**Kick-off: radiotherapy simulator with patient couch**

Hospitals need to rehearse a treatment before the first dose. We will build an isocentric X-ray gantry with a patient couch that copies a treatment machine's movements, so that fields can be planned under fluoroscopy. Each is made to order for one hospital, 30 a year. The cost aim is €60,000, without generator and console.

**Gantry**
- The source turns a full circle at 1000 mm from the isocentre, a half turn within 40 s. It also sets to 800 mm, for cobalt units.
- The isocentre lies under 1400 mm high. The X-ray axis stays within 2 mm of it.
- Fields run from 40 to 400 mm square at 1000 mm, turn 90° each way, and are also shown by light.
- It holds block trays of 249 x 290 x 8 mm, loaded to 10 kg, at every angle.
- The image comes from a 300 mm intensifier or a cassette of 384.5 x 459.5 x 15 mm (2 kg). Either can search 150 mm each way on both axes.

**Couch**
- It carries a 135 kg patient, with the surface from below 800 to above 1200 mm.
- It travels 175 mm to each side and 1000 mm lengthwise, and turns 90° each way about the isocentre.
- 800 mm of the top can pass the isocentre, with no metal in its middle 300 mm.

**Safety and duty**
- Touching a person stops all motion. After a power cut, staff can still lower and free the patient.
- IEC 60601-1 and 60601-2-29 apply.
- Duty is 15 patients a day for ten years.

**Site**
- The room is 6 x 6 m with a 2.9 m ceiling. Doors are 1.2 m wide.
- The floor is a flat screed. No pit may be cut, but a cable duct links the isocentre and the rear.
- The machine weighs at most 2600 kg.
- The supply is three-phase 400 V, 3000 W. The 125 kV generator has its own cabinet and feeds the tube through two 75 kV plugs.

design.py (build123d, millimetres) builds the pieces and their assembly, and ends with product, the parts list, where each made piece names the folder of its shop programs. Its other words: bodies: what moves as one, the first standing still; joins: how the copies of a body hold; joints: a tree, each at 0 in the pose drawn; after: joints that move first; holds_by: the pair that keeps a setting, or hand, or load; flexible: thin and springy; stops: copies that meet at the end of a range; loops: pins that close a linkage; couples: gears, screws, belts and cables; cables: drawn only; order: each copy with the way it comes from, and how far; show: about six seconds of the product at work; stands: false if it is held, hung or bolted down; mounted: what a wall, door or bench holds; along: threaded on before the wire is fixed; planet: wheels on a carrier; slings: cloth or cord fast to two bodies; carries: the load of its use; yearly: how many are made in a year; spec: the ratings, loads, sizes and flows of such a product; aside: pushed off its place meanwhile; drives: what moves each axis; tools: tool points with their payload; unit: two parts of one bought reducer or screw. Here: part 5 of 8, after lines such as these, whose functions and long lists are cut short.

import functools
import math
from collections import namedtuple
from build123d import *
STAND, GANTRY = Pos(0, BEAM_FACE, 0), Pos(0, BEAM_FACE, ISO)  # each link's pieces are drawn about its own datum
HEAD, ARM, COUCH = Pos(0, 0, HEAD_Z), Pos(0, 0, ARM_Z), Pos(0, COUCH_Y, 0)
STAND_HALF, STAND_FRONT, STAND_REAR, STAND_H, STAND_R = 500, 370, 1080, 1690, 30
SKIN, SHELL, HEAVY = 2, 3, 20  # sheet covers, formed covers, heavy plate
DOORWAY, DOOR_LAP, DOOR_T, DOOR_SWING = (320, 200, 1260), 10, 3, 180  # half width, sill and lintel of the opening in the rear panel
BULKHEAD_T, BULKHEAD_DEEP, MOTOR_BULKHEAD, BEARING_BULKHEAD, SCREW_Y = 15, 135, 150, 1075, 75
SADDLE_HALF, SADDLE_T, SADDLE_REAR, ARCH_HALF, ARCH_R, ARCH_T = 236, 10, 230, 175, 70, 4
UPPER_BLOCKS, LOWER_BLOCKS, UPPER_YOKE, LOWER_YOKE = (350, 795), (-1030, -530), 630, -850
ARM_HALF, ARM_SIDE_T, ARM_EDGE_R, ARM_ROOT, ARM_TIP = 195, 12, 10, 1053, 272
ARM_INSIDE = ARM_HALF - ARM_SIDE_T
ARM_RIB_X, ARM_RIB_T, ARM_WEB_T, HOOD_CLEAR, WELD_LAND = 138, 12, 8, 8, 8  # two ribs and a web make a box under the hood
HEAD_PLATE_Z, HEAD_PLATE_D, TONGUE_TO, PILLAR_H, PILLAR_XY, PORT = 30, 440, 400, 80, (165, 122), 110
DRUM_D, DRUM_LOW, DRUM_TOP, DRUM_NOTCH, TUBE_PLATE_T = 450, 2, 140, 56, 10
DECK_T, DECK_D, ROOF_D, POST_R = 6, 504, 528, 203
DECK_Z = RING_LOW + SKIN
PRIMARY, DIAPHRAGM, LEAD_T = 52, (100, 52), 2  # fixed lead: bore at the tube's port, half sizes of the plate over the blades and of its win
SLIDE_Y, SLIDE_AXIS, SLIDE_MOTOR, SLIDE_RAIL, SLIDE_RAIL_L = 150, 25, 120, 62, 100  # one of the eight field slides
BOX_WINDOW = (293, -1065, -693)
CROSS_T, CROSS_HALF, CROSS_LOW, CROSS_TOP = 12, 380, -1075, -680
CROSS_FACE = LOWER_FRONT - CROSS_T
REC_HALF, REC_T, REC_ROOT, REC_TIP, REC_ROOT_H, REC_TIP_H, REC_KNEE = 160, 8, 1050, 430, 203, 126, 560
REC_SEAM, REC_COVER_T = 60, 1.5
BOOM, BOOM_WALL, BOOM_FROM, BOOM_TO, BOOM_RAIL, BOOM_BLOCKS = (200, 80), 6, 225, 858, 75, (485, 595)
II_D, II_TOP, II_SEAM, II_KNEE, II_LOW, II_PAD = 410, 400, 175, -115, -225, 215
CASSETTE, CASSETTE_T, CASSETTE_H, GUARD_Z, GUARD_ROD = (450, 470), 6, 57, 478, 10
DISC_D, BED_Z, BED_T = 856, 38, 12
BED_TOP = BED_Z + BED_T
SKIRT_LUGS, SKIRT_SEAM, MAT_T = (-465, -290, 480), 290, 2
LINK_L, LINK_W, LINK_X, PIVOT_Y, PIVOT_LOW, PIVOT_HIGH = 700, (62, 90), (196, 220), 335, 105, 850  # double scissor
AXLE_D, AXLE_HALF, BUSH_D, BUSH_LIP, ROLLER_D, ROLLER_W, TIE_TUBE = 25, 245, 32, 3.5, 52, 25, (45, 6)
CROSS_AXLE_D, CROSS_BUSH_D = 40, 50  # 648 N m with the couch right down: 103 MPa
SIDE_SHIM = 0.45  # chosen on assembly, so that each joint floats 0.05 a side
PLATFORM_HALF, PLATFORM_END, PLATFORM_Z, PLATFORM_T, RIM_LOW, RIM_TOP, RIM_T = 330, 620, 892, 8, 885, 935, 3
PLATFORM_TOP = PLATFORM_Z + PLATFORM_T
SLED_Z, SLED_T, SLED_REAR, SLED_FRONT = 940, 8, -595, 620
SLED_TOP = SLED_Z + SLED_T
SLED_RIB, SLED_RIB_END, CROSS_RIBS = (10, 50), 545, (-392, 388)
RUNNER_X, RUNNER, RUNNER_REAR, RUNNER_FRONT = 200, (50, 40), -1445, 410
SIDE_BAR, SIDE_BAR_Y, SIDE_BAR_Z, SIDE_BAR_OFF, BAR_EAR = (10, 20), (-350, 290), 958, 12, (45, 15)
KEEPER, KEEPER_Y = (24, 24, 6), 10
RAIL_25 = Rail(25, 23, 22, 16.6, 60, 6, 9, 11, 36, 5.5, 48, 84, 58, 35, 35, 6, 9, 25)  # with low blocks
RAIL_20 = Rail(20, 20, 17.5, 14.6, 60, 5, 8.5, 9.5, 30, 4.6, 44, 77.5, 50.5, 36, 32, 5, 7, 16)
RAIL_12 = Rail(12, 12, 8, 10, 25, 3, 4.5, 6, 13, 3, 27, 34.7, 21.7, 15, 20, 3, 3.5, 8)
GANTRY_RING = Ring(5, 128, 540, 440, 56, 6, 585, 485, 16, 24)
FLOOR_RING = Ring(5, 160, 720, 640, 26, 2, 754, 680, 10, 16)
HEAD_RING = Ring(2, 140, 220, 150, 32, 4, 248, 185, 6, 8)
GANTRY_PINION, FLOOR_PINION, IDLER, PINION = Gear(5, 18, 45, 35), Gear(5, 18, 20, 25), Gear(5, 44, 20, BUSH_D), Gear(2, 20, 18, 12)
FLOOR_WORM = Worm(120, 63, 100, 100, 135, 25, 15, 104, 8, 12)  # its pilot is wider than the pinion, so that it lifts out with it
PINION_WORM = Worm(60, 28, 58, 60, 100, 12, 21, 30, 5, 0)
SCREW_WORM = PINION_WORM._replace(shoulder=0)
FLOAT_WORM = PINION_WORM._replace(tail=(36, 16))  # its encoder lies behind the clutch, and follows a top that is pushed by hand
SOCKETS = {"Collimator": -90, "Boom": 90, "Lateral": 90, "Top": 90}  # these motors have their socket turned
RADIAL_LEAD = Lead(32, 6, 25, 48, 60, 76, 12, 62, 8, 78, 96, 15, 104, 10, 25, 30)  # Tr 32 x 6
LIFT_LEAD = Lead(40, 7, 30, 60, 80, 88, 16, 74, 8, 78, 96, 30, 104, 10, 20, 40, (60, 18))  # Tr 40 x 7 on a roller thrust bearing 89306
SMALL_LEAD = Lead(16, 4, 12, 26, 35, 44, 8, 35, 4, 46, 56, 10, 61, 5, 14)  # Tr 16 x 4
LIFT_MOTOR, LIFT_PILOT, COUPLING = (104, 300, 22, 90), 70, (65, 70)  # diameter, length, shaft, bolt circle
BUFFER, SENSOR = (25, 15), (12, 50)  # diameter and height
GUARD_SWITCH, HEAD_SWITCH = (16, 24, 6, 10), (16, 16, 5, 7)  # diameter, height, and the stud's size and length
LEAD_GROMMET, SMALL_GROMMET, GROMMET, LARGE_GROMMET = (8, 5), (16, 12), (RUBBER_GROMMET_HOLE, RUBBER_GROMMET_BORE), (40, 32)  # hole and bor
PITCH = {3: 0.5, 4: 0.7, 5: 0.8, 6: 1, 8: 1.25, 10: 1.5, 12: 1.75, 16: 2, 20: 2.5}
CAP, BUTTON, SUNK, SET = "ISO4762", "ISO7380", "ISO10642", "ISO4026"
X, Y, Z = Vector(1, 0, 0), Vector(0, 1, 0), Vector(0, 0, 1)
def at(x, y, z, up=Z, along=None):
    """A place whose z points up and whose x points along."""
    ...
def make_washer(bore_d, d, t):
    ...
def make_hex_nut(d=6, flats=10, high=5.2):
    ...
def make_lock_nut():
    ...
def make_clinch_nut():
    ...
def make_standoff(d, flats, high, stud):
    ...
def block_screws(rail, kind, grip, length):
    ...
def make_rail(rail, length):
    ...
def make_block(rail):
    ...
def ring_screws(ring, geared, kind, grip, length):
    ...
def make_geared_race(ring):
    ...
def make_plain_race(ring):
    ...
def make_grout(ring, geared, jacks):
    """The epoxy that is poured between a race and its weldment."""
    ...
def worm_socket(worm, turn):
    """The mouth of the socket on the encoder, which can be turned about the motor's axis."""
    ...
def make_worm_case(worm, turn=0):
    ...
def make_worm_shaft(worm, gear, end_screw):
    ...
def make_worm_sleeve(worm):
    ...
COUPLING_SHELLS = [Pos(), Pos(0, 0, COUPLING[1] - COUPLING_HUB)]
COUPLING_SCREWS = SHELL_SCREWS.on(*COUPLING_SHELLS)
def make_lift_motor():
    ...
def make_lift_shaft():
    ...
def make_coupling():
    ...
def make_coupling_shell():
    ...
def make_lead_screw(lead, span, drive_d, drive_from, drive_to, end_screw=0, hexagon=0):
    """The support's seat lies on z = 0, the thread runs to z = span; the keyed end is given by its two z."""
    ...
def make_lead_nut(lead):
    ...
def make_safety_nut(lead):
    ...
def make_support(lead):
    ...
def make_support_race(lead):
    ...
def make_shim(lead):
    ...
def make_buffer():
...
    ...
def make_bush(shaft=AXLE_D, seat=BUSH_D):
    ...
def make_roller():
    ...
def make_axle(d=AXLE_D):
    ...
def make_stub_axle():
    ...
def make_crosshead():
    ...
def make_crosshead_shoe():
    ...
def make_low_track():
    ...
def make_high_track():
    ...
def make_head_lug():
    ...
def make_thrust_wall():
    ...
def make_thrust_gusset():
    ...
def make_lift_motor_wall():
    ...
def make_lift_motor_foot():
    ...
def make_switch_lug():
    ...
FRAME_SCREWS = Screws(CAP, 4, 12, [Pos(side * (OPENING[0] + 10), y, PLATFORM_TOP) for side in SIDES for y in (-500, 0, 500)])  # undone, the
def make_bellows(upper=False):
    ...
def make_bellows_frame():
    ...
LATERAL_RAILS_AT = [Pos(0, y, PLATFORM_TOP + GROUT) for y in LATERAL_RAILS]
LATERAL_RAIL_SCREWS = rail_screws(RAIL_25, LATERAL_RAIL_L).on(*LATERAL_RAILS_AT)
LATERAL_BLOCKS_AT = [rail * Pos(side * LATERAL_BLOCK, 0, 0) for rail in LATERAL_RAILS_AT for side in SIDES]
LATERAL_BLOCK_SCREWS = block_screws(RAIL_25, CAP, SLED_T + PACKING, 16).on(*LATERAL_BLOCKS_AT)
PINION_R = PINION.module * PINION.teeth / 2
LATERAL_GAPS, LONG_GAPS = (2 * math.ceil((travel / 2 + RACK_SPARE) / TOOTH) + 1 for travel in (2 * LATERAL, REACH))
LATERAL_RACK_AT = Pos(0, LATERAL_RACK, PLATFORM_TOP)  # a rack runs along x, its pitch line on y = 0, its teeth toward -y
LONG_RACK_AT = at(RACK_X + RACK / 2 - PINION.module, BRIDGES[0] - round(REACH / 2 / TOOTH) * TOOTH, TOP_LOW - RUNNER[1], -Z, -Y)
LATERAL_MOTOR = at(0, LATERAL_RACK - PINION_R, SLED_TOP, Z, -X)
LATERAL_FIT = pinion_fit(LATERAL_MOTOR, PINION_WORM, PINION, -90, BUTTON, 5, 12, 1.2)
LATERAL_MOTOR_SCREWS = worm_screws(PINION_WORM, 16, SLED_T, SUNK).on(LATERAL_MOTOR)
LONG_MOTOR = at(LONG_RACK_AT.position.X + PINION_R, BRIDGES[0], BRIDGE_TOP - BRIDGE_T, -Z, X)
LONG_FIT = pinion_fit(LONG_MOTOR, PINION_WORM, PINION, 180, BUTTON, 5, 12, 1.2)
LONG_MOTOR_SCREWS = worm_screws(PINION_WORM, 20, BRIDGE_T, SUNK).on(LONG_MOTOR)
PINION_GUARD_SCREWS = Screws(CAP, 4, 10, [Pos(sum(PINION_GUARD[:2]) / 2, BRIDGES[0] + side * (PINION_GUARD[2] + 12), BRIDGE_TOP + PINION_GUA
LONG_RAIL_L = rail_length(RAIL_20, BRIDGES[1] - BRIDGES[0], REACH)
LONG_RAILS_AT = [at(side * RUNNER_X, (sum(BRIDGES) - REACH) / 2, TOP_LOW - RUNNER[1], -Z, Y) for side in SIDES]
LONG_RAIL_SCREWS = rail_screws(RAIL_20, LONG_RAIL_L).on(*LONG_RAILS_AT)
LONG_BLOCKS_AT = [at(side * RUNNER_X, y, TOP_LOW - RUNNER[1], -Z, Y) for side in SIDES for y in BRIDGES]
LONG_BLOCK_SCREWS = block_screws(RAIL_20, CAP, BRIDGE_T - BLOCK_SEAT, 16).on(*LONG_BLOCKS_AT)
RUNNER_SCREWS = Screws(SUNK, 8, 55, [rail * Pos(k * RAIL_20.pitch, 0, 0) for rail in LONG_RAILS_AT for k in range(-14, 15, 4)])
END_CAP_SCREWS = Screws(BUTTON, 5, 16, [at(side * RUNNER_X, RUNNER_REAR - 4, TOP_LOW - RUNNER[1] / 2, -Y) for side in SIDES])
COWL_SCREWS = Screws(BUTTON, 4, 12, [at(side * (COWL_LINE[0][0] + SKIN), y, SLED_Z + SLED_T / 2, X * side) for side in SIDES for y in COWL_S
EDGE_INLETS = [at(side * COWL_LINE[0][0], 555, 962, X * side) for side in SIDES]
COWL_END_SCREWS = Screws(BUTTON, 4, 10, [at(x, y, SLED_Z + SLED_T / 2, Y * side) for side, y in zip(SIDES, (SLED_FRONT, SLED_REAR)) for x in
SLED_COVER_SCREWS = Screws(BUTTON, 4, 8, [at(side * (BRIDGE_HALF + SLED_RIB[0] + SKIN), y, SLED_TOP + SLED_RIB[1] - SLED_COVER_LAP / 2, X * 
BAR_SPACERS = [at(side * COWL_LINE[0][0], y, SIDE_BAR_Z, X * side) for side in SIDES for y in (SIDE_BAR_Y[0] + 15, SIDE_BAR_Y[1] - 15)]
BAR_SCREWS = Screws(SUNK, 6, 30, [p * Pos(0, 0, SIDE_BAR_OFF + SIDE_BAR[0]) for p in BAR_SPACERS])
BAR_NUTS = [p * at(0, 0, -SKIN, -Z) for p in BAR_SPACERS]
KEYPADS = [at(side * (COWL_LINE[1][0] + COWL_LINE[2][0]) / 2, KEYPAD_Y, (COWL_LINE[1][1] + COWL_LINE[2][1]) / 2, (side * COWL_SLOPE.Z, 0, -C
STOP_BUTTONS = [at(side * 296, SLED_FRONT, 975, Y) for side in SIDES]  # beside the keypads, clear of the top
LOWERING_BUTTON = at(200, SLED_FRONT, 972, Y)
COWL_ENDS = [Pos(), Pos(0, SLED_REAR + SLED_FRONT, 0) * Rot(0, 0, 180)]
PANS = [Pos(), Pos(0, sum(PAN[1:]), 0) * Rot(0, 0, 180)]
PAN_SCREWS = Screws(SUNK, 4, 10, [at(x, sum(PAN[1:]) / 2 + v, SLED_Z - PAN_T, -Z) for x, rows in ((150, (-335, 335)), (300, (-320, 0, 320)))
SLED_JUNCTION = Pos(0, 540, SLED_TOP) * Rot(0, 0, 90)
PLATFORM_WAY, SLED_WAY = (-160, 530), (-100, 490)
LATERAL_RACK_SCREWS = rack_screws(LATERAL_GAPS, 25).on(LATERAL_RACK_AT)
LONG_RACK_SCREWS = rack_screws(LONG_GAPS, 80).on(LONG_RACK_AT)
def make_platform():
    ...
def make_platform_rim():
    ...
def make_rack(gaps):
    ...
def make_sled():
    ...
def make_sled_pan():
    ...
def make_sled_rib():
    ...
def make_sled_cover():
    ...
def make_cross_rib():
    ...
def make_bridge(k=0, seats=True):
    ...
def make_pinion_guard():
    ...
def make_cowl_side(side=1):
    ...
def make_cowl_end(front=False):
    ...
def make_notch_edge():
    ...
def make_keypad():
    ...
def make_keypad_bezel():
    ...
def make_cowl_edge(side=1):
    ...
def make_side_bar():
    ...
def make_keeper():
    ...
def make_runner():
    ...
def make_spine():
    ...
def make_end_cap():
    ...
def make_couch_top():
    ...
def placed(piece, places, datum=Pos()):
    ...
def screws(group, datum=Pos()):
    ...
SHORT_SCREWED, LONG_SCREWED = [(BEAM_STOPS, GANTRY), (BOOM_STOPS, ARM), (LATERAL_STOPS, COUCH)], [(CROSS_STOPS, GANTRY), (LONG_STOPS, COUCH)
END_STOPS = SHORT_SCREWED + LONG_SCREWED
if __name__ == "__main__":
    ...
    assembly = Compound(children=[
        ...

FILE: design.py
        *placed(make_clinch_nut(), device_screws(JUNCTION).on(BEAM_JUNCTION).behind(2 + SKIN), GANTRY) + placed(make_clinch_nut(), HOOD_SCREWS.behind(ARM_SIDE_T + SKIN), HEAD) + placed(make_clinch_nut(), PANEL_SCREWS.on(*STAND_TURNS).behind(2 * SKIN), STAND),  # Clinch nut
        *screws(GUARD_SCREWS.on(*ENDS), GANTRY),  # Button screw M5x12
        *[GANTRY * ENDS[1] * at(GUARD_WAY[0], BULKHEAD_DEEP + SKIN, GUARD_WAY[1], Y) * make_rubber_grommet_grommet()] + [HEAD * DRUM_INLET * make_rubber_grommet_grommet()] + placed(make_rubber_grommet_grommet(), [HOOD_INLET, at(HOOD_WAY[0], ARM_TIP, HOOD_WAY[1], -Y)], HEAD),  # Sheet grommet
        *placed(make_beam_end(), ENDS, GANTRY),  # Beam end
        *placed(make_beam_lid(), ENDS, GANTRY),  # Beam lid
        *placed(make_trim_weight(), TRIM_AT, GANTRY),  # Trim weight
        *screws(TRIM_BOLTS, GANTRY),  # Trim bolt
        *placed(make_lock_nut(), TRIM_NUTS, GANTRY),  # Trim nut
        *placed(make_scale(), ENDS, GANTRY),  # Scale
        *screws(SCALE_SCREWS.on(*ENDS), GANTRY),  # Countersunk screw M4x10
        GANTRY * make_dial_spacer(),  # Dial spacer-1
        GANTRY * make_dial(),  # Dial-1
        *screws(DIAL_SCREWS, GANTRY),  # Dial screw
        GANTRY * POINTER_AT * Pos(0, 0, -1) * make_washer(5.1, 8, 1),  # Pointer spacer-1
        GANTRY * make_pointer(),  # Pointer-1
        GANTRY * POINTER_AT * make_washer(POINTER_BEARING[0], 8.5, POINTER_BEARING[2]),  # Pointer bearing inner-1
        GANTRY * POINTER_AT * make_washer(8.7, *POINTER_BEARING[1:]),  # Pointer bearing outer-1
        *screws(POINTER_SCREW, GANTRY),  # Socket screw M5x12
        *screws(HUB_BOLTS, GANTRY),  # Socket screw M16x50
        GANTRY * GANTRY_BEARING * make_grout(GANTRY_RING, True, HUB_JACKS),  # Hub grout-1
        # ---- source arm
        GANTRY * make_source_saddle(),  # Source saddle-1
        GANTRY * make_saddle_arch(),  # Saddle arch-1
        GANTRY * make_saddle_brow(),  # Saddle brow-1
        *screws(UPPER_YOKE_SCREWS, GANTRY),  # Countersunk screw M10x30
        HEAD * make_arm_belly(),  # Arm belly-1
        HEAD * make_arm_side(1),  # Arm side right-1
        HEAD * make_arm_web(),  # Arm web-1
        *placed(make_arm_rib(), [Pos(), Pos(-2 * ARM_RIB_X - ARM_RIB_T, 0, 0)], HEAD),  # Arm rib
        HEAD * make_head_plate(),  # Head plate-1
        HEAD * make_head_doubler(),  # Head doubler-1
        HEAD * make_arm_side(-1),  # Arm side left-1
        HEAD * make_arm_flange(),  # Arm flange-1
        *screws(ROOT_BOLTS, GANTRY),  # Root bolt
        *placed(make_root_shim(), ROOT_SHIMS, GANTRY),  # Root shim
        HEAD * HEAD_MOTOR * make_worm_case(PINION_WORM, SOCKETS["Collimator"]),  # Collimator motor-1
        HEAD * HEAD_FIT.shaft * make_worm_shaft(PINION_WORM, PINION, 5),  # Collimator motor shaft-1
        *screws(HEAD_MOTOR_SCREWS, HEAD),  # Collimator motor screw
        HEAD * HEAD_FIT.pinion * make_pinion(),  # Collimator pinion-1
        # ---- collimator
        HEAD * make_roof(),  # Roof-1
        HEAD * make_cable_drum(),  # Cable drum-1
        HEAD * HEAD_BEARING * make_geared_race(HEAD_RING),  # Collimator ring gear-1
        HEAD * HEAD_BEARING * make_plain_race(HEAD_RING),  # Collimator ring race-1
        *screws(ROOF_BOLTS, HEAD),  # Countersunk screw M6x20
        HEAD * make_diaphragm(),  # Lead diaphragm-1
        *placed(make_rail(RAIL_12, SLIDE_RAIL_L), [s * SLIDE_RAIL_AT for s in SLIDES], HEAD),  # Field rail
        *screws(SLIDE_RAIL_SCREWS.on(*SLIDES), HEAD),  # Socket screw M3x8
        *placed(make_block(RAIL_12), [s * SLIDE_BLOCK_AT for s in SLIDES], HEAD),  # Field block
        *screws(FIELD_STOP.on(*SLIDES), HEAD),  # Field stop screw
        *screws(ROOF_STOPS, HEAD),  # Field stop screw
        *placed(make_stepper_bracket(), SLIDES, HEAD),  # Stepper bracket
        *screws(FOOT_SCREWS.on(*SLIDES), HEAD),  # Socket screw M3x6
        *placed(make_stepper(), [s * STEPPER_AT for s in SLIDES], HEAD),  # Stepper
        *placed(make_stepper_screw(), [s * STEPPER_AT for s in SLIDES], HEAD),  # Stepper screw
        *placed(make_stepper_nut(), [s * SLIDE_NUT_AT for s in SLIDES], HEAD),  # Stepper nut
        *screws(STEPPER_SCREWS.on(*[s * STEPPER_AT for s in SLIDES]), HEAD),  # Socket screw M3x6

        *placed(make_carrier(0), SLIDES[::2], HEAD),  # Low carrier
        *placed(make_carrier(1), SLIDES[1::2], HEAD),  # High carrier
        *screws(SLIDE_NUT_SCREWS.on(*[s * SLIDE_NUT_AT for s in SLIDES]), HEAD),  # Socket screw M3x8
        *placed(make_blade(), LEAF_AT[:4], HEAD),  # Blade
        *placed(make_blade_lead(), LEAF_AT[:4], HEAD),  # Blade lead
        *placed(make_wire_bow(), LEAF_AT[4:], HEAD),  # Wire bow
        *placed(make_field_wire(), LEAF_AT[4:], HEAD),  # Field wire
        *screws(CARRIER_SCREWS[0].on(*SLIDES[::2]), HEAD),  # Low carrier screw
        *screws(CARRIER_SCREWS[1].on(*SLIDES[1::2]), HEAD),  # High carrier screw
        *placed(make_standoff(6, 10, POST_H, 6), POSTS, HEAD),  # Collimator post
        HEAD * make_deck(),  # Deck-1
        HEAD * STEP_DRIVER_AT * make_device(STEP_DRIVER),  # Stepper driver-1
        HEAD * make_collimator_ring(),  # Collimator ring-1
        HEAD * make_lining(),  # Lead lining-1
        HEAD * make_hand_ring(),  # Hand ring-1
        *placed(make_hand_post(), [p * Pos(0, 0, HEAD_SWITCH[1]) for p in HAND_SWITCHES], HEAD),  # Hand post
        *placed(make_guard_switch(HEAD_SWITCH), HAND_SWITCHES, HEAD),  # Head switch
        *screws(DECK_SCREWS, HEAD),  # Deck screw
        HEAD * make_crosshair_window(),  # Crosshair window-1
        HEAD * make_cross_wires(),  # Cross wires-1
        *screws(WINDOW_SCREWS, HEAD),  # Button screw M4x8
        HEAD * PROJECTOR_AT * make_device(PROJECTOR),  # Distance projector-1
        *placed(make_tray_bracket(), HALF_TURNS, HEAD),  # Tray bracket
        *screws(BRACKET_SCREWS.on(*HALF_TURNS), HEAD),  # Socket screw M5x12
        *placed(make_tray_guide(), GUIDES, HEAD),  # Tray guide
        *screws(GUIDE_SCREWS.on(*HALF_TURNS), HEAD),  # Tray guide screw
        *placed(make_plunger(), PLUNGER.on(*HALF_TURNS).places, HEAD),  # Tray plunger
        *placed(make_head_edge(), HALF_TURNS, HEAD),  # Head safety edge
        HEAD * make_readout(),  # Field readout-1
        # ---- head
        *screws(HEAD_BOLTS, HEAD),  # Head bolt
        HEAD * make_mirror_frame(),  # Mirror frame-1
        *screws(MIRROR_SCREWS, HEAD),  # Socket screw M4x12
        HEAD * MIRROR_AT * make_pane(MIRROR),  # Mirror-1
        HEAD * LAMP_AT * make_lamp(),  # Field lamp-1
        *placed(make_standoff(8, 13, PILLAR_H, 14), HEAD_PILLARS, HEAD),  # Head pillar
        HEAD * make_drum(),  # Drum-1
        HEAD * make_rating_plate(),  # Rating plate-1
        *screws(HATCH_SCREWS, HEAD),  # Hatch screw
        HEAD * make_tube_housing(),  # X-ray tube-1
        *placed(make_tube_cap(), TUBE_CAPS, HEAD),  # Tube cap
        *screws(TUBE_CAP_SCREWS.on(*TUBE_CAPS), HEAD),  # Tube cap screw
        HEAD * make_tube_plate(),  # Tube plate-1
        *screws(PORT_SCREWS, HEAD),  # Port screw
        HEAD * Pos(0, 0, DRUM_TOP - 3) * make_washer(PRIMARY, 65, 3),  # Port lead-1
        HEAD * Pos(*TUBE_WAY, DRUM_TOP) * make_grommet(TUBE_PLATE_T, SMALL_GROMMET),  # Tube plate grommet-1
        *placed(make_washer(8.4, 24, 2), TUBE_WASHERS, HEAD),  # Tube plate washer
        *screws(TUBE_PLATE_SCREWS, HEAD),  # Socket screw M8x25
        HEAD * make_hood(),  # Arm hood-1
        *placed(make_hood_cheek(), [Pos(), Pos(SKIN - 2 * ARM_INSIDE, 0, 0)], HEAD),  # Hood cheek
        *screws(HOOD_SCREWS, HEAD),  # Countersunk screw M4x16
        # ---- receptor
        GANTRY * make_receptor_saddle(),  # Receptor saddle-1
        GANTRY * make_cross_plate(),  # Cross plate-1
        GANTRY * make_cross_motor_bracket(),  # Cross motor bracket-1
        GANTRY * make_cross_bearing_bracket(),  # Cross bearing bracket-1
        *screws(LOWER_YOKE_SCREWS, GANTRY),  # Receptor yoke screw
        GANTRY * at(SADDLE_WAY[0], CROSS_FACE, SADDLE_WAY[1], -Y) * make_grommet(SADDLE_T + CROSS_T, SMALL_GROMMET),  # Saddle grommet-1
        *placed(make_rail(RAIL_20, CROSS_RAIL_L), CROSS_RAILS_AT, GANTRY),  # Cross rail
        *placed(make_block(RAIL_20), CROSS_BLOCKS_AT, GANTRY),  # Cross block
        GANTRY * CROSS_JUNCTION * make_device(FLAT_JUNCTION),  # Cross terminal box-1
        GANTRY * CROSS_MOTOR * make_worm_case(SCREW_WORM),  # Cross motor-1
        GANTRY * CROSS_MOTOR * make_worm_sleeve(SCREW_WORM),  # Cross motor shaft-1
        GANTRY * make_cross_carriage(),  # Cross carriage-1
        *placed(make_tongue(), [Pos(0, 0, z - TONGUES[0]) for z in TONGUES], GANTRY),  # Tongue
        GANTRY * make_cross_lug(),  # Cross lug-1
        GANTRY * make_chain_lug(),  # Chain lug-1
        GANTRY * make_cable_trough(),  # Cable trough-1
        *placed(make_chain_end(), CHAIN_ENDS, GANTRY),  # Chain end
        *screws(CHAIN_SCREWS.on(*CHAIN_ENDS), GANTRY),  # Countersunk screw M4x10
        *placed(make_clinch_nut(), CHAIN_SCREWS.on(CHAIN_ENDS[0]).behind(3 + SKIN), GANTRY),  # Clinch nut
        GANTRY * CROSS_SUPPORT * make_lead_screw(SMALL_LEAD, CROSS_SPAN, SCREW_WORM.shaft, CROSS_SPAN, CROSS_SPAN + 60, 5),  # Cross screw-1
        GANTRY * CROSS_NUT * make_lead_nut(SMALL_LEAD),  # Cross nut-1
        GANTRY * CROSS_SUPPORT * make_support(SMALL_LEAD),  # Cross support-1
        GANTRY * CROSS_SUPPORT * make_support_race(SMALL_LEAD),  # Cross support race-1
        GANTRY * make_blind(),  # Blind-1
        *placed(make_window_edge(), [Pos(), Pos(0, 0, sum(BOX_WINDOW[1:])) * ENDS[1]], GANTRY),  # Cross safety edge
        *placed(make_standoff(6, 10, BOX_POST_H, 10), BOX_POSTS, GANTRY),  # Box post
        GANTRY * make_box_cover(),  # Box cover-1
        *screws(BOX_SCREWS, GANTRY),  # Box cover screw
        ARM * make_arm_floor(),  # Arm floor-1
        *placed(make_arm_wall(), [Pos(), Pos(REC_T - 2 * REC_HALF, 0, 0)], ARM),  # Arm wall
        ARM * make_root_plate(),  # Root plate-1
        ARM * make_boom_motor_bracket(),  # Boom motor bracket-1
        ARM * make_boom_bearing_bracket(),  # Boom bearing bracket-1
        ARM * BOOM_MOTOR_AT * make_worm_case(SCREW_WORM, SOCKETS["Boom"]),  # Boom motor-1
        ARM * BOOM_MOTOR_AT * make_worm_sleeve(SCREW_WORM),  # Boom motor shaft-1
        ARM * make_boom(),  # Boom-1
        ARM * make_boom_plate(),  # Boom plate-1
        ARM * make_boom_lug(),  # Boom lug-1
        ARM * BOOM_INLET * make_grommet(BOOM_WALL, SMALL_GROMMET),  # Boom grommet-1
        *placed(make_rail(RAIL_20, BOOM_RAIL_L), BOOM_RAILS_AT, ARM),  # Boom rail
        *placed(make_block(RAIL_20), BOOM_BLOCKS_AT, ARM),  # Boom block
        *placed(make_block_shim(RAIL_20), BOOM_BLOCKS_AT, ARM),  # Boom shim
        *screws(BOOM_BLOCK_SCREWS, ARM),  # Socket screw M5x16
        ARM * BOOM_SUPPORT * make_lead_screw(SMALL_LEAD, BOOM_SPAN, SCREW_WORM.shaft, BOOM_SPAN, BOOM_SPAN + 60, 5),  # Boom screw-1
        ARM * BOOM_NUT * make_lead_nut(SMALL_LEAD),  # Boom nut-1
        ARM * BOOM_SUPPORT * make_support(SMALL_LEAD),  # Boom support-1
        ARM * BOOM_SUPPORT * make_support_race(SMALL_LEAD),  # Boom support race-1
        *screws(TONGUE_SCREWS, GANTRY),  # Socket screw M6x25
        ARM * make_arm_lid(),  # Arm lid-1
        *placed(make_arm_cover(), [Pos(), Pos(-2 * REC_HALF - REC_COVER_T, 0, 0)], ARM),  # Arm cover
        ARM * make_arm_tray(),  # Arm tray-1
        ARM * make_intensifier(),  # Image intensifier-1
        ARM * make_foot_guard(),  # Foot guard-1
        *screws(II_BOLTS, ARM),  # Socket screw M8x25
        ARM * make_touch_guard(),  # Touch guard-1
        *placed(make_guard_post(), [p * Pos(0, 0, GUARD_SWITCH[1]) for p in GUARD_SWITCHES], ARM),  # Guard post
        *placed(make_guard_switch(), GUARD_SWITCHES, ARM),  # Guard switch
        ARM * make_cassette_plate(),  # Cassette plate-1
        *screws(CASSETTE_SCREWS, ARM),  # Countersunk screw M6x20
        ARM * make_cassette_tray(),  # Cassette tray-1
        *placed(make_standoff(4, 7, GRID_H, 8), GRID_POSTS, ARM),  # Grid post
        ARM * make_grid(),  # Grid-1
        *placed(make_grid_guide(), HALF_TURNS, ARM),  # Grid guide
        *screws(COVER_SCREWS, ARM),  # Grid guide screw
        *placed(make_plunger(), GRID_PLUNGER.places, ARM),  # Tray plunger
        ARM * make_cassette_cover(),  # Cassette cover-1
        # ---- stand covers
        *placed(make_stand_side(), STAND_TURNS, STAND),  # Stand side
        *screws(SIDE_SCREWS.on(*STAND_TURNS), STAND),  # Button screw M5x12
        *placed(make_front_panel(), [Pos(), Pos(0, 2 * STAND_FRONT - SKIN, 0) * Rot(0, 0, 180)], STAND),  # Front panel
        STAND * make_rear_panel(),  # Rear panel-1
        STAND * GLAND * make_gland(),  # Cable gland-1
        STAND * GLAND * Pos(0, 0, -SKIN - 4) * make_hex_nut(25, 30, 4),  # Gland nut-1
        STAND * CONSOLE_SOCKET * make_panel_socket(),  # Console socket-1
        STAND * VIDEO_SOCKET * make_panel_socket(),  # Video socket-1
        STAND * MAIN_SWITCH_AT * make_main_switch(),  # Main switch-1
        *[STAND * PANEL_EARTH * make_washer(6.4, 16, 1.6)],  # Earth tag
        STAND * make_door(),  # Door-1
        *placed(make_frame_leaf(), HINGES, STAND),  # Frame leaf
        *placed(make_door_leaf(), HINGES, STAND),  # Door leaf
        STAND * DOOR_LOCK * make_lock_housing(),  # Door lock-1
        STAND * DOOR_LOCK * make_lock_insert(),  # Door lock insert-1
        STAND * DOOR_LOCK * make_lock_cam(),  # Door lock cam-1
        *screws(FRAME_LEAF_SCREWS.on(*HINGES), STAND) + screws(DOOR_LEAF_SCREWS.on(*HINGES), STAND),  # Countersunk screw M4x16
        *placed(make_clinch_nut(), HINGE_NUTS, STAND),  # Clinch nut
        STAND * make_stand_cap(),  # Stand cap-1
        # ---- turntable
        Pos() * make_floor_plate(),  # Floor plate-1
        FLOOR_BEARING * make_geared_race(FLOOR_RING),  # Turntable ring gear-1
        FLOOR_BEARING * make_plain_race(FLOOR_RING),  # Turntable ring race-1
        *screws(FLOOR_BOLTS),  # Countersunk screw M10x30
        *screws(LEVELLING_SCREWS),  # Levelling screw
        *screws(FLOOR_FLAGS),  # Turntable flag
        Pos() * make_bed(),  # Bed-1
        Pos() * make_disc_rim(),  # Disc rim-1
        *placed(make_pivot_rib(), [Pos(), Pos(1 + HEAVY - 2 * LINK_X[1], 0, 0)]),  # Pivot rib
        *placed(make_side_rib(), [Pos(), Pos(-2 * RIB_X - RIB_T, 0, 0)]),  # Side rib
        *placed(make_low_track(), [Pos(), Pos(-2 * LOW_TRACK_X - HEAVY, 0, 0)], COUCH),  # Low track
        COUCH * make_thrust_wall(),  # Thrust wall-1
        COUCH * make_lift_motor_wall(),  # Lift motor wall-1
        *placed(make_lift_motor_foot(), MOTOR_FEET, COUCH),  # Lift motor foot
        *placed(make_thrust_gusset(), [Pos(), Pos(-2 * GUSSET_X - BULKHEAD_T, 0, 0)], COUCH),  # Thrust gusset
        COUCH * make_switch_lug(),  # Switch lug-1
        *placed(make_skirt_lug(), [Pos(x, y - SKIRT_LUGS[0], 0) for x in (0, 10 - 2 * BED_HALF) for y in SKIRT_LUGS], COUCH),  # Skirt lug
        FLOOR_MOTOR * make_worm_case(FLOOR_WORM),  # Turntable motor-1
        FLOOR_FIT.shaft * make_worm_shaft(FLOOR_WORM, FLOOR_PINION, 8),  # Turntable motor shaft-1
        *screws(FLOOR_MOTOR_SCREWS),  # Socket screw M8x25
        FLOOR_FIT.pinion * make_floor_pinion(),  # Turntable pinion-1
        FLOOR_FIT.washer * make_washer(8.4, 36, 3),  # Turntable pinion washer-1
        *screws(FLOOR_FIT.screw),  # Turntable pinion screw
        Pos(0, IDLER_Y, BED_Z - 2.8) * make_washer(25, 42, 2.8),  # Idler washer-1
        IDLER_AT * make_idler(),  # Idler-1
        IDLER_BUSH * make_bush(),  # Idler bush-1
        Pos(0, IDLER_Y, 0) * make_idler_stud(),  # Idler stud-1
        *screws(IDLER_SCREW),  # Socket screw M10x25
        Pos(0, IDLER_Y, BED_TOP) * make_washer(10.5, 34, 5),  # Idler screw washer-1
        FLOOR_SENSOR * make_sensor(),  # Turntable switch-1
        *placed(make_wheel_housing(), WHEELS),  # Floor roller housing
        *placed(make_wheel(), [p * WHEEL_AXIS for p in WHEELS]),  # Floor roller
        *screws(WHEEL_SCREWS),  # Floor roller screw
        *placed(make_roller_shim(), WHEEL_SHIMS),  # Roller shim
        *screws(BED_BOLTS),  # Bed bolt
        *screws(BED_JACKS.on(FLOOR_BEARING)),  # Bed jack screw
        FLOOR_BEARING * make_grout_dam(),  # Grout dam-1
        FLOOR_BEARING * make_bed_grout(),  # Bed grout-1
        *placed(make_hatch_lug(), TRAP_LUGS),  # Hatch lug
        Pos() * make_bed_hatch(),  # Bed hatch-1
        *screws(TRAP_SCREW.on(*TRAP_LUGS)),  # Countersunk screw M6x20
        Pos() * make_disc_mat(),  # Disc mat-1
        # ---- lift
        COUCH * LIFT_SUPPORT * make_support(LIFT_LEAD),  # Lift support-1
        COUCH * LIFT_SUPPORT * make_support_race(LIFT_LEAD),  # Lift support race-1
        *screws(LIFT_SUPPORT_SCREWS, COUCH),  # Lift support screw
        COUCH * LIFT_MOTOR_AT * make_lift_motor(),  # Lift motor-1
        COUCH * LIFT_SHAFT_AT * make_lift_shaft(),  # Lift motor shaft-1
        *screws(LIFT_MOTOR_SCREWS, COUCH),  # Lift motor screw
        *placed(make_sensor(), LIFT_SENSORS, COUCH),  # Lift switch
        COUCH * make_crosshead(),  # Crosshead-1
        COUCH * LIFT_SUPPORT * Rot(0, 0, -90) * make_lead_screw(LIFT_LEAD, LIFT_SPAN, LIFT_MOTOR[2], *LIFT_TAIL, hexagon=LIFT_HEXAGON),  # Lift screw-1
        COUCH * LIFT_NUT * make_lead_nut(LIFT_LEAD),  # Lift nut-1
        COUCH * LIFT_NUT * make_safety_nut(LIFT_LEAD),  # Lift safety nut-1
        COUCH * COUPLING_AT * make_coupling(),  # Lift coupling-1
        *placed(make_coupling_shell(), COUPLING_SHELLS, COUCH * COUPLING_AT),  # Coupling shell
        *screws(COUPLING_SCREWS.on(COUPLING_AT), COUCH),  # Socket screw M8x25
        *screws(MOTOR_FOOT_SCREWS.on(*MOTOR_FEET), COUCH),  # Socket screw M8x25
        *screws(LIFT_NUT_SCREWS, COUCH),  # Lift nut screw
        *placed(make_link(), LINKS, COUCH),  # Link
        *placed(make_inner_tie(), INNER_TIES, COUCH),  # Inner tie
        *placed(make_outer_tie(), OUTER_TIES, COUCH),  # Outer tie
        *placed(make_bush(), LINK_BUSHES, COUCH),  # Link bush
        *placed(make_axle(), AXLES, COUCH),  # Axle
        *placed(make_bush(CROSS_AXLE_D, CROSS_BUSH_D), CROSS_BUSHES, COUCH),  # Middle bush
        *placed(make_axle(CROSS_AXLE_D), CROSS_AXLES, COUCH),  # Middle axle
        *placed(make_washer(AXLE_D + 0.1, 39, SIDE_SHIM), SIDE_SHIMS, COUCH),  # Side shim
        *placed(make_washer(CROSS_AXLE_D + 0.1, 57, SIDE_SHIM), CROSS_SHIMS, COUCH),  # Middle shim
        *placed(make_roller(), LOW_ROLLERS, COUCH),  # Low roller

        *placed(make_stub_axle(), STUBS, COUCH),  # Stub axle
        *placed(make_roller(), HIGH_ROLLERS, COUCH),  # High roller
        *placed(make_high_track(), [Pos(), Pos(-2 * HIGH_TRACK_X - HEAVY, 0, 0)], COUCH),  # High track
        COUCH * AXLES[3] * make_roller_spacer(),  # Roller spacer-1
        *placed(make_head_lug(), HEAD_LUGS, COUCH),  # Head lug
        *placed(make_bush(), LUG_BUSHES, COUCH),  # Lug bush
        *placed(make_washer(10.5, 50, 2.5), CROSS_WASHERS, COUCH),  # Middle washer
        *placed(make_washer(10.5, 30, 2.5), AXLE_WASHERS, COUCH),  # Axle washer
        *screws(AXLE_SCREWS, COUCH),  # Axle screw
        Pos() * make_neck_cover(),  # Neck cover-1
        Pos() * make_neck_tread(),  # Neck tread-1
        *screws(NECK_SCREWS),  # Neck screw
        COUCH * make_skirt(1),  # Skirt right-1
        COUCH * make_skirt(-1),  # Skirt left-1
        *screws(SKIRT_SCREWS, COUCH),  # Skirt screw
        COUCH * make_skirt_plate(),  # Skirt plate-1
        COUCH * make_ledge(),  # Ledge-1
        *screws(LEDGE_SCREWS, COUCH),  # Ledge screw
        COUCH * make_bellows(),  # Lower bellows-1
        COUCH * make_bellows(True),  # Upper bellows-1
        COUCH * make_bellows_frame(),  # Bellows frame-1
        # ---- platform and top
        COUCH * make_platform(),  # Platform-1
        *placed(make_platform_rim(), HALF_TURNS, COUCH),  # Platform rim
        *placed(make_rail(RAIL_25, LATERAL_RAIL_L), [*LATERAL_RAILS_AT, YAW_RAIL], COUCH),  # Lateral rail
        *placed(make_block(RAIL_25), LATERAL_BLOCKS_AT + YAW_BLOCKS, COUCH),  # Lateral block
        *placed(make_rail_bed(RAIL_25, LATERAL_RAIL_L), [*LATERAL_RAILS_AT, YAW_RAIL], COUCH),  # Lateral grout
        *placed(make_block_shim(RAIL_25), LATERAL_BLOCKS_AT + YAW_BLOCKS, COUCH),  # Lateral shim
        *screws(LATERAL_RAIL_SCREWS, COUCH),  # Socket screw M6x25
        COUCH * LATERAL_RACK_AT * make_rack(LATERAL_GAPS),  # Lateral rack-1
        *screws(LATERAL_RACK_SCREWS, COUCH),  # Socket screw M6x25
        *screws(YAW_RAIL_SCREWS, COUCH) + screws(SHOE_SCREWS.on(*YAW_BLOCKS), COUCH),  # Socket screw M6x25
        *placed(make_crosshead_shoe(), YAW_BLOCKS, COUCH),  # Crosshead shoe
        *screws(PLATFORM_BOLTS, COUCH),  # Socket screw M10x25
        *screws(FRAME_SCREWS, COUCH),  # Socket screw M4x12
        COUCH * make_bridge(0),  # Rear bridge-1
        COUCH * make_bridge(1),  # Front bridge-1
        COUCH * make_sled(),  # Sled-1
        *placed(make_sled_rib(), HALF_TURNS, COUCH),  # Sled rib
        *placed(make_cross_rib(), [Pos(0, y, 0) for y in CROSS_RIBS], COUCH),  # Cross rib
        COUCH * make_sled_cover(),  # Sled cover-1
        *placed(make_sled_pan(), PANS, COUCH),  # Sled pan
        *screws(PAN_SCREWS.on(*PANS), COUCH),  # Countersunk screw M4x10
        *screws(SLED_COVER_SCREWS, COUCH),  # Button screw M4x8
        COUCH * LATERAL_MOTOR * make_worm_case(FLOAT_WORM, SOCKETS["Lateral"]),  # Lateral motor-1
        COUCH * LATERAL_FIT.shaft * make_worm_shaft(PINION_WORM, PINION, 5),  # Lateral motor shaft-1
        *screws(LATERAL_MOTOR_SCREWS, COUCH),  # Countersunk screw M5x16
        COUCH * LATERAL_FIT.pinion * make_pinion(),  # Lateral pinion-1
        COUCH * LONG_MOTOR * make_worm_case(FLOAT_WORM, SOCKETS["Top"]),  # Top motor-1
        COUCH * LONG_FIT.shaft * make_worm_shaft(PINION_WORM, PINION, 5),  # Top motor shaft-1
        *screws(LONG_MOTOR_SCREWS, COUCH),  # Top motor screw
        COUCH * LONG_FIT.pinion * make_pinion(),  # Top pinion-1
        COUCH * make_pinion_guard(),  # Pinion guard-1
        *screws(PINION_GUARD_SCREWS, COUCH),  # Pinion guard screw
        *screws(LATERAL_BLOCK_SCREWS, COUCH),  # Socket screw M6x16
        *placed(make_runner(), [Pos(), Pos(-2 * RUNNER_X, 0, 0)], COUCH),  # Runner
        COUCH * make_couch_top(),  # Couch top-1
        *screws(RUNNER_SCREWS, COUCH),  # Runner screw
        *placed(make_rail(RAIL_20, LONG_RAIL_L), LONG_RAILS_AT, COUCH),  # Top rail
        *placed(make_block(RAIL_20), LONG_BLOCKS_AT, COUCH),  # Top block
        COUCH * make_spine(),  # Spine-1
        COUCH * LONG_RACK_AT * make_rack(LONG_GAPS),  # Top rack-1
        *screws(LONG_RACK_SCREWS, COUCH),  # Top rack screw
        COUCH * make_end_cap(),  # End cap-1
        COUCH * make_cowl_side(1),  # Cowl right-1
        *placed(make_washer(6.4, 16, SIDE_BAR_OFF), BAR_SPACERS, COUCH),  # Bar spacer
        *placed(make_side_bar(), [Pos(), Pos(0, sum(SIDE_BAR_Y), 0) * Rot(0, 0, 180)], COUCH),  # Side bar
        *screws(BAR_SCREWS, COUCH),  # Side bar screw
        *placed(make_hex_nut(), BAR_NUTS, COUCH),  # Side bar nut
        *placed(make_keypad(), KEYPADS, COUCH),  # Keypad
        *placed(make_keypad_bezel(), KEYPADS, COUCH),  # Keypad bezel
        *placed(make_keeper(), [Pos(), Pos(0, 2 * KEEPER_Y, 0) * Rot(0, 0, 180)], COUCH),  # Bar keeper
        *placed(make_grommet(SKIN, LEAD_GROMMET), EDGE_INLETS, COUCH),  # Cowl grommet
        COUCH * make_cowl_side(-1),  # Cowl left-1
        COUCH * make_cowl_edge(-1),  # Left safety edge-1
        COUCH * make_cowl_edge(1),  # Right safety edge-1
        *screws(COWL_SCREWS, COUCH),  # Cowl screw
        COUCH * make_cowl_end(),  # Cowl rear-1
        COUCH * make_cowl_end(True),  # Cowl front-1
        *placed(make_stop_button(), STOP_BUTTONS, COUCH),  # Stop button
        COUCH * LOWERING_BUTTON * make_push_button(),  # Lowering button-1
        *placed(make_notch_edge(), COWL_ENDS, COUCH),  # Notch safety edge
        # ---- parts that several assemblies share
        *[*screws(WALL_JACKS.on(STAND_BEARING), STAND), *screws(HUB_JACKS.on(GANTRY_BEARING), GANTRY), *screws(STUB_SCREWS, COUCH)],  # Jack screw
        *[*placed(make_block_shim(), UPPER_BLOCKS_AT, GANTRY), *placed(make_block_shim(), LOWER_BLOCKS_AT, GANTRY)],  # Block shim
        *[GANTRY * BEAM_ENTRY * make_cable_entry(), STAND * REAR_ENTRY * make_cable_entry()],  # Cable entry
        *[*screws(ENTRY_SCREWS.on(BEAM_ENTRY), GANTRY), *screws(ENTRY_SCREWS.on(REAR_ENTRY), STAND)],  # Entry screw
        *[*placed(make_grommet(CASSETTE_T, LEAD_GROMMET), [Pos(*spot, II_TOP + CASSETTE_T) for spot in GUARD_LEADS], ARM), *placed(make_grommet(DECK_T, LEAD_GROMMET), [*[Pos(*spot, DECK_Z + DECK_T) for spot in HAND_LEADS]], HEAD)],  # Lead grommet
        *[*screws(PANEL_SCREWS.on(*STAND_TURNS), STAND), *screws(REC_COVER_SCREWS, ARM), *screws(MAIN_SWITCH_SCREWS.on(MAIN_SWITCH_AT), STAND)],  # Button screw M4x8
        *[*screws(BASE_EARTH_SCREW, COUCH), *screws(HEAD_EARTH_SCREW, HEAD), *screws(PANEL_EARTH_SCREW, STAND)],  # Frame earth screw
        *[STAND * PANEL_EARTH * Pos(0, 0, 1.6) * make_hex_nut()],  # Side bar nut
        *[*placed(make_hex_nut(22, 28, 5), [b * Pos(0, 0, -SKIN - 5) for b in STOP_BUTTONS], COUCH), *placed(make_hex_nut(22, 28, 5), [p * Pos(0, 0, -SKIN - 5) for p in (CONSOLE_SOCKET, VIDEO_SOCKET)], STAND)],  # Button nut
        *[COUCH * LOWERING_BUTTON * Pos(0, 0, -SKIN - 5) * make_hex_nut(22, 28, 5), STAND * DOOR_LOCK * Pos(0, 0, -DOOR_T - 5) * make_hex_nut(22, 28, 5)],  # Button nut
        *[*screws(device_screws(JUNCTION).on(BEAM_JUNCTION), GANTRY), *screws(device_screws(JUNCTION).on(HEAD_JUNCTION), HEAD), *screws(device_screws(FLAT_JUNCTION).on(CROSS_JUNCTION), GANTRY), *screws(device_screws(JUNCTION).on(BASE_JUNCTION), COUCH), *screws(device_screws(JUNCTION).on(SLED_JUNCTION), COUCH)],  # Socket screw M4x8
        *[*screws(DEVICE_SCREWS, STAND), *screws(device_screws(STEP_DRIVER).on(STEP_DRIVER_AT), HEAD), *screws(device_screws(PROJECTOR).on(PROJECTOR_AT), HEAD), *screws(device_screws(LAMP).on(LAMP_AT), HEAD), *screws(device_screws(DUCT_SOCKET).on(STAND_SOCKET), STAND), *screws(device_screws(DUCT_SOCKET).on(FLOOR_SOCKET))],  # Socket screw M4x8
        *[*screws(device_screws(RESCUE).on(RESCUE_AT), STAND), *screws(TROUGH_SCREWS, GANTRY)],  # Socket screw M4x8
        *[GANTRY * BEAM_JUNCTION * make_device(JUNCTION), HEAD * HEAD_JUNCTION * make_device(JUNCTION), COUCH * BASE_JUNCTION * make_device(JUNCTION), COUCH * SLED_JUNCTION * make_device(JUNCTION)],  # Terminal box
        *[*screws(DRUM_SCREWS, HEAD), *screws(BLIND_SCREWS, GANTRY), *screws(REC_LID_SCREWS, ARM), *screws(TRAY_SCREWS, ARM), *screws(COWL_END_SCREWS, COUCH)],  # Cover screw
        *[*screws(CROSS_RAIL_SCREWS, GANTRY), *screws(BOOM_RAIL_SCREWS, ARM), *screws(LONG_RAIL_SCREWS, COUCH)],  # Socket screw M5x16
        *[*screws(CROSS_BLOCK_SCREWS, GANTRY), *screws(LONG_BLOCK_SCREWS, COUCH)],  # Socket screw M5x16
        *[*screws(CROSS_MOTOR_SCREWS, GANTRY), *screws(BOOM_MOTOR_SCREWS, ARM)],  # Socket screw M5x16
        *[*screws(CROSS_SUPPORT_SCREWS, GANTRY), *screws(BOOM_SUPPORT_SCREWS, ARM)],  # Socket screw M5x16
        *[*screws(HEAD_FIT.screw, HEAD), *screws(LATERAL_FIT.screw, COUCH), *screws(LONG_FIT.screw, COUCH)],  # Button screw M5x12
        *[HEAD * HEAD_FIT.washer * make_washer(5.3, 15, 1.2), COUCH * LATERAL_FIT.washer * make_washer(5.3, 15, 1.2), COUCH * LONG_FIT.washer * make_washer(5.3, 15, 1.2)],  # Pinion washer
        *[GANTRY * ENDS[0] * RADIAL_WASHER * make_washer(8.4, 34, 3), GANTRY * ENDS[1] * RADIAL_WASHER * make_washer(8.4, 34, 3)],  # Radial end washer
        *[*screws(RADIAL_END_SCREW.on(ENDS[0]), GANTRY), *screws(RADIAL_END_SCREW.on(ENDS[1]), GANTRY)],  # Radial end screw
        *[*screws(UPPER_NUT_SCREWS, GANTRY), *screws(LOWER_NUT_SCREWS, GANTRY)],  # Radial nut screw
        *[*screws(UPPER_BLOCK_SCREWS, GANTRY), *screws(LOWER_BLOCK_SCREWS, GANTRY)],  # Radial block screw
        *[*screws(RADIAL_MOTOR_SCREWS.on(ENDS[0]), GANTRY), *screws(RADIAL_MOTOR_SCREWS.on(ENDS[1]), GANTRY)],  # Socket screw M8x25
        *screws(HEAD_STOP, HEAD),  # Socket screw M8x25
        *[GANTRY * ENDS[0] * RADIAL_SUPPORT * make_shim(RADIAL_LEAD), GANTRY * ENDS[1] * RADIAL_SUPPORT * make_shim(RADIAL_LEAD)],  # Radial shim
        *[GANTRY * CROSS_MOTOR * SMALL_WASHER * make_washer(5.3, 20, 1.5), ARM * BOOM_MOTOR_AT * SMALL_WASHER * make_washer(5.3, 20, 1.5)],  # Small end washer
        *[*screws(SMALL_END_SCREW.on(CROSS_MOTOR), GANTRY), *screws(SMALL_END_SCREW.on(BOOM_MOTOR_AT), ARM)],  # Button screw M5x12
        *screws(LOCK_SCREW.on(DOOR_LOCK), STAND),  # Button screw M5x12
        *[*screws(CROSS_NUT_SCREWS, GANTRY), *screws(BOOM_NUT_SCREWS, ARM)],  # Small nut screw
        *[GANTRY * CROSS_SUPPORT * make_shim(SMALL_LEAD), ARM * BOOM_SUPPORT * make_shim(SMALL_LEAD)],  # Small shim
        *[GANTRY * make_yoke_plate(), GANTRY * Pos(0, 0, LOWER_YOKE - UPPER_YOKE) * make_yoke_plate()],  # Yoke plate
        *[*screws(LID_SCREWS.on(*ENDS), GANTRY), *screws(END_SCREWS.on(*ENDS), GANTRY)],  # Countersunk screw M5x16
        *[*screws(CAP_SCREWS, STAND), *screws(END_CAP_SCREWS, COUCH)],  # Cap screw
        *[*screws(GUARD_POST_SCREWS, ARM), *screws(HAND_SCREWS, HEAD)],  # Socket screw M6x16
        *[COUCH * Pos(*PLATFORM_WAY, PLATFORM_TOP) * make_grommet(PLATFORM_T, LARGE_GROMMET), COUCH * Pos(*SLED_WAY, SLED_TOP) * make_grommet(SLED_T, LARGE_GROMMET)],  # Large grommet
        *[HEAD * WEB_INLET * make_grommet(ARM_WEB_T, LARGE_GROMMET)],  # Large grommet
        *[STAND * STAND_SOCKET * make_device(DUCT_SOCKET), FLOOR_SOCKET * make_device(DUCT_SOCKET)],  # Duct socket
        *[block for ends, datum in END_STOPS for block in placed(make_stop_block(), ends.blocks, datum)],  # Stop block
        *[buffer for ends, datum in END_STOPS for buffer in placed(make_buffer(), ends.buffers, datum)],  # Buffer
        *[screw for ends, datum in SHORT_SCREWED for screw in screws(ends.screws, datum)],  # Stop screw
        *[screw for ends, datum in LONG_SCREWED for screw in screws(ends.screws, datum)],  # Long stop screw
    ])

# ================================================================ product
STEEL, SHEET, ALU, ALU_SHEET = "mild steel S235", "steel DC01", "aluminium 6061-T6", "aluminium 5052-H32"
CREAM, BLUE, HEAD_BLUE, GREY, BLACK, ANODISED = "#d6d8c8 paint", "#38446c paint", "#4763a6 paint", "#8d9296 paint", "#1c1c1e paint", "#26272c anodised aluminium"
CHOCK = "epoxy chocking compound, poured 2 mm thick"
THRUST_UNIT = "screw support unit, bore 30, with cylindrical roller thrust bearing 89306 (190 kN static), ball bearing 6006 and lock nut"  # 39 kN with the couch right down


def made(folder, material, finish):
    return {"folder": folder, "material": material, "finish": finish}


def bought(name, material, finish, grams, threads=None):
    return {"bought": name, "material": material, "finish": finish, "grams": grams, **({"threads": threads} if threads else {})}


def male(d, low, high, pitch=None):
    return {"male": True, "d": d, "pitch": pitch or PITCH[d], "from": [0, 0, low], "to": [0, 0, high]}


def female(d, low, high, pitch=None):
    return {**male(d, low, high, pitch), "male": False}


def standoff_threads(d, high, stud):
    return [male(d, -stud, 0), female(d, high, high - min(2.5 * d, high - 2))]


def switch_threads(size):
    _, high, stud, long = size
    return [male(stud, high, high + long), female(6, 0, long + 4)]


def shaft_thread(worm, gear, d):
    end = -worm.shoulder - gear.wide + 0.5
    return female(d, end, end + 3 * d)


def lock_thread(lead, on_screw):
    return male(lead.journal, -lead.plate_t - 20, -lead.plate_t + 2, 1.5) if on_screw else female(lead.journal, -lead.plate_t - 16, -lead.plate_t - 1, 1.5)


def ring_threads(ring, geared):
    return ring_screws(ring, geared, CAP, 0, 0).threads(0, ring.high - ring.step)


def rail_entry(rail, length):
    return bought(f"profile rail {rail.size} with carriages, {length:.0f} long", "bearing steel", "ground steel", round(rail.wide * rail.high * length * 0.0062))


def block_entry(rail, length):
    return {**rail_entry(rail, length), "grams": round(rail.block_w * rail.rise * rail.block_l * 0.0033), "threads": block_screws(rail, CAP, 0, 0).threads(0, rail.deep)}


def copies(name, count, first=1):
    return [f"{name}-{first + k}" for k in range(count)]


def picked(name, *numbers):
    return [f"{name}-{k}" for k in numbers]


def joined(kind, one, *others):
    return [[one, other, kind] for other in others]


def put(names, way, travel):
    return {"put": names, "from": list(way), "travel": travel}


def spot(place, x=0, y=0, z=0):
    return list((place * Pos(x, y, z)).position)

def way(place, x=0, y=0, z=0):
    return list((place * Pos(x, y, z)).position - place.position)


def field_slides(first):
    """The steps that build four field slides: the low pair, then the high pair that crosses it."""
    steps = []
    for k in (first, first + 2, first + 1, first + 3):
        n, level, pair = k + 1, ("Low", "High")[k % 2], k // 2
        up, out = way(SLIDES[k], z=1), way(SLIDES[k], x=1)
        back, leaf = [-v for v in out], (("Blade", "Blade lead"), ("Wire bow", "Field wire"))[first // 4]
        steps += [put([f"Field rail-{n}"], up, 70), put(copies("Socket screw M3x8", 4, 4 * k + 1), up, 12), put([f"Field block-{n}"], back, 75), put([f"Field stop screw-{n}"], up, 8),
                  put([f"Stepper bracket-{n}"], up, 70), put(copies("Socket screw M3x6", 2, 2 * k + 5), up, 12),
                  put([f"Stepper-{n}", f"Stepper screw-{n}", f"Stepper nut-{n}"], out, 250), put(copies("Socket screw M3x6", 4, 4 * k + 21), back, 8),
                  put([f"{level} carrier-{pair + 1}"], back, 60), put(copies("Socket screw M3x8", 2, 2 * k + 33), out, 10)]
    for k in (first, first + 2, first + 1, first + 3):
        level, up = ("Low", "High")[k % 2], way(SLIDES[k], z=1)
        steps += [put([f"{leaf[0]}-{k % 4 + 1}"], up, 30), put([f"{leaf[1]}-{k % 4 + 1}"], up, 30), put(copies(f"{level} carrier screw", 4, 4 * (k // 2) + 1), up, 47)]
    return steps


def stop_sets(ends):
    """The place of each end stop of one slide, with its block, buffer and screws."""
    every, short = [(e, block) for e, _ in END_STOPS for block in e.blocks], sum(len(e.blocks) for e, _ in SHORT_SCREWED)
    return [(block, [f"Stop block-{n}", f"Buffer-{n}", *(copies("Stop screw", 2, 2 * n - 1) if n <= short else copies("Long stop screw", 2, 2 * (n - short) - 1))])
            for n, (e, block) in enumerate(every, 1) if e is ends]


def stop_steps(ends):
    """Each buffer is screwed into its block, and the block onto the slide."""
    steps = []
    for place, (block, buffer, *bolts) in stop_sets(ends):
        name, up = block.lower(), way(place, z=1)
        steps += [{"group": name, "steps": [{"put": [block]}, put([buffer], way(place, x=-1), 10)]}, put([f"@{name}"], up, 40), put(bolts, up, 42)]
    return steps


def stop_copies(ends):
    return [name for _, names in stop_sets(ends) for name in names]


def scissor_frame(name, tie, k, *more_ties):
    """Two links are welded to their tie, bored in line, and bushed."""
    sides = list(zip((k, k + 1), ((1, 0, 0), (-1, 0, 0))))
    return {"group": name, "steps": [{"put": [tie, *more_ties]}, *[put([f"Link-{n}"], out, 30) for n, out in sides], *[put([*copies("Link bush", 2, 2 * n - 1), f"Middle bush-{n}"], out, 30) for n, out in sides]]}


def poured(name):
    return {"put": [name], "in_place": "poured"}


def hinge(name, on, moves, place, span=None, **more):
    return {"name": name, "type": "hinge", "on": on, "moves": moves, "at": spot(place), "axis": way(place, z=1), **({"range": [-span, span]} if span else {}), **more}


def slide(name, on, moves, point, axis, span):
    return {"name": name, "type": "slide", "on": on, "moves": moves, "at": list(point), "axis": list(axis), "range": list(span)}


def node(name):
    return COUCH * at(0, *NODES[name], X)


def screwed(screw, axis, ratio, tag):
    return {"follows": screw, "drive": axis, "ratio": ratio, "between": [f"{tag} screw-1", f"{tag} nut-1"], "unit": True}


def drive(joint, tag, rated, peak, speed, brake=True):
    return {"joint": joint, "by": [f"{tag} motor-1", f"{tag} motor shaft-1"], "rated": rated, "peak": peak, "speed": speed, "brake": brake}


FIELD = [f"blade {k}" for k in range(1, 5)] + [f"wire {k}" for k in range(1, 5)]
PER_MM = math.degrees(1 / PINION_R)  # of a rack's pinion


def cable(d, *course, finish="black rubber"):
    """A cable along corner points. For the points after it, a name in the course gives the body, a Location the datum, a number the bend radius.
    A point after None is passed by a loop that hangs free: it only gives the loop's ends their directions."""
    marks, body, datum, radius = [], None, Pos(), 4 * d
    for item in course:
        if item is None or isinstance(item, str):
            body = item
        elif isinstance(item, Location):
            datum = item
        elif isinstance(item, int):
            radius = item
        else:
            marks.append((body, (datum * Pos(*item)).position, radius))
    runs = [b[1] - a[1] for a, b in zip(marks, marks[1:])]
    ways = [run.normalized() for run in runs]
    need = [0, *[math.tan(math.radians(a.get_angle(b)) / 2) for a, b in zip(ways, ways[1:])], 0]
    room = [0.98 * run.length / max(a + b, 1e-6) for run, a, b in zip(runs, need, need[1:])]
    through = [(*marks[0][:2], ways[0])]
    for k, (body, corner, radius) in enumerate(marks[1:-1]):
        back = min(radius, room[k], room[k + 1]) * need[k + 1]
        through += [(body, corner - ways[k] * back, ways[k])] + [(body, corner + ways[k + 1] * back, ways[k + 1])] * (back > 0.5)
    through.append((*marks[-1][:2], ways[-1]))
    return {"d": d, "finish": finish, "through": [[body, [round(v, 1) for v in point], [round(v, 3) for v in heading]] for body, point, heading in through if body]}


def plugged(place, straight):
    return place, (0, 0, straight), (0, 0, 0)


def motor_plug(place, worm, straight, tag=None):
    return plugged(place * worm_socket(worm, SOCKETS.get(tag, 0)), straight)


def switch_lead(place, straight=16):
    return place, (0, 0, SENSOR[1]), (0, 0, SENSOR[1] + straight)


def through_hub(x, z):
    """The cables hang free behind the ring, and twist about the gantry's axis."""
    return GANTRY, (x / 2, 900, z / 2), (x / 2, 700, z / 2), "beam", (x, 480, z)


def from_generator(k):
    x = ENTRIES[k]
    return "stand", STAND, (x, 1190, 0), (x, 1190, ENTRY_Z), (x, 1015, ENTRY_Z), (x, 1015, 950)
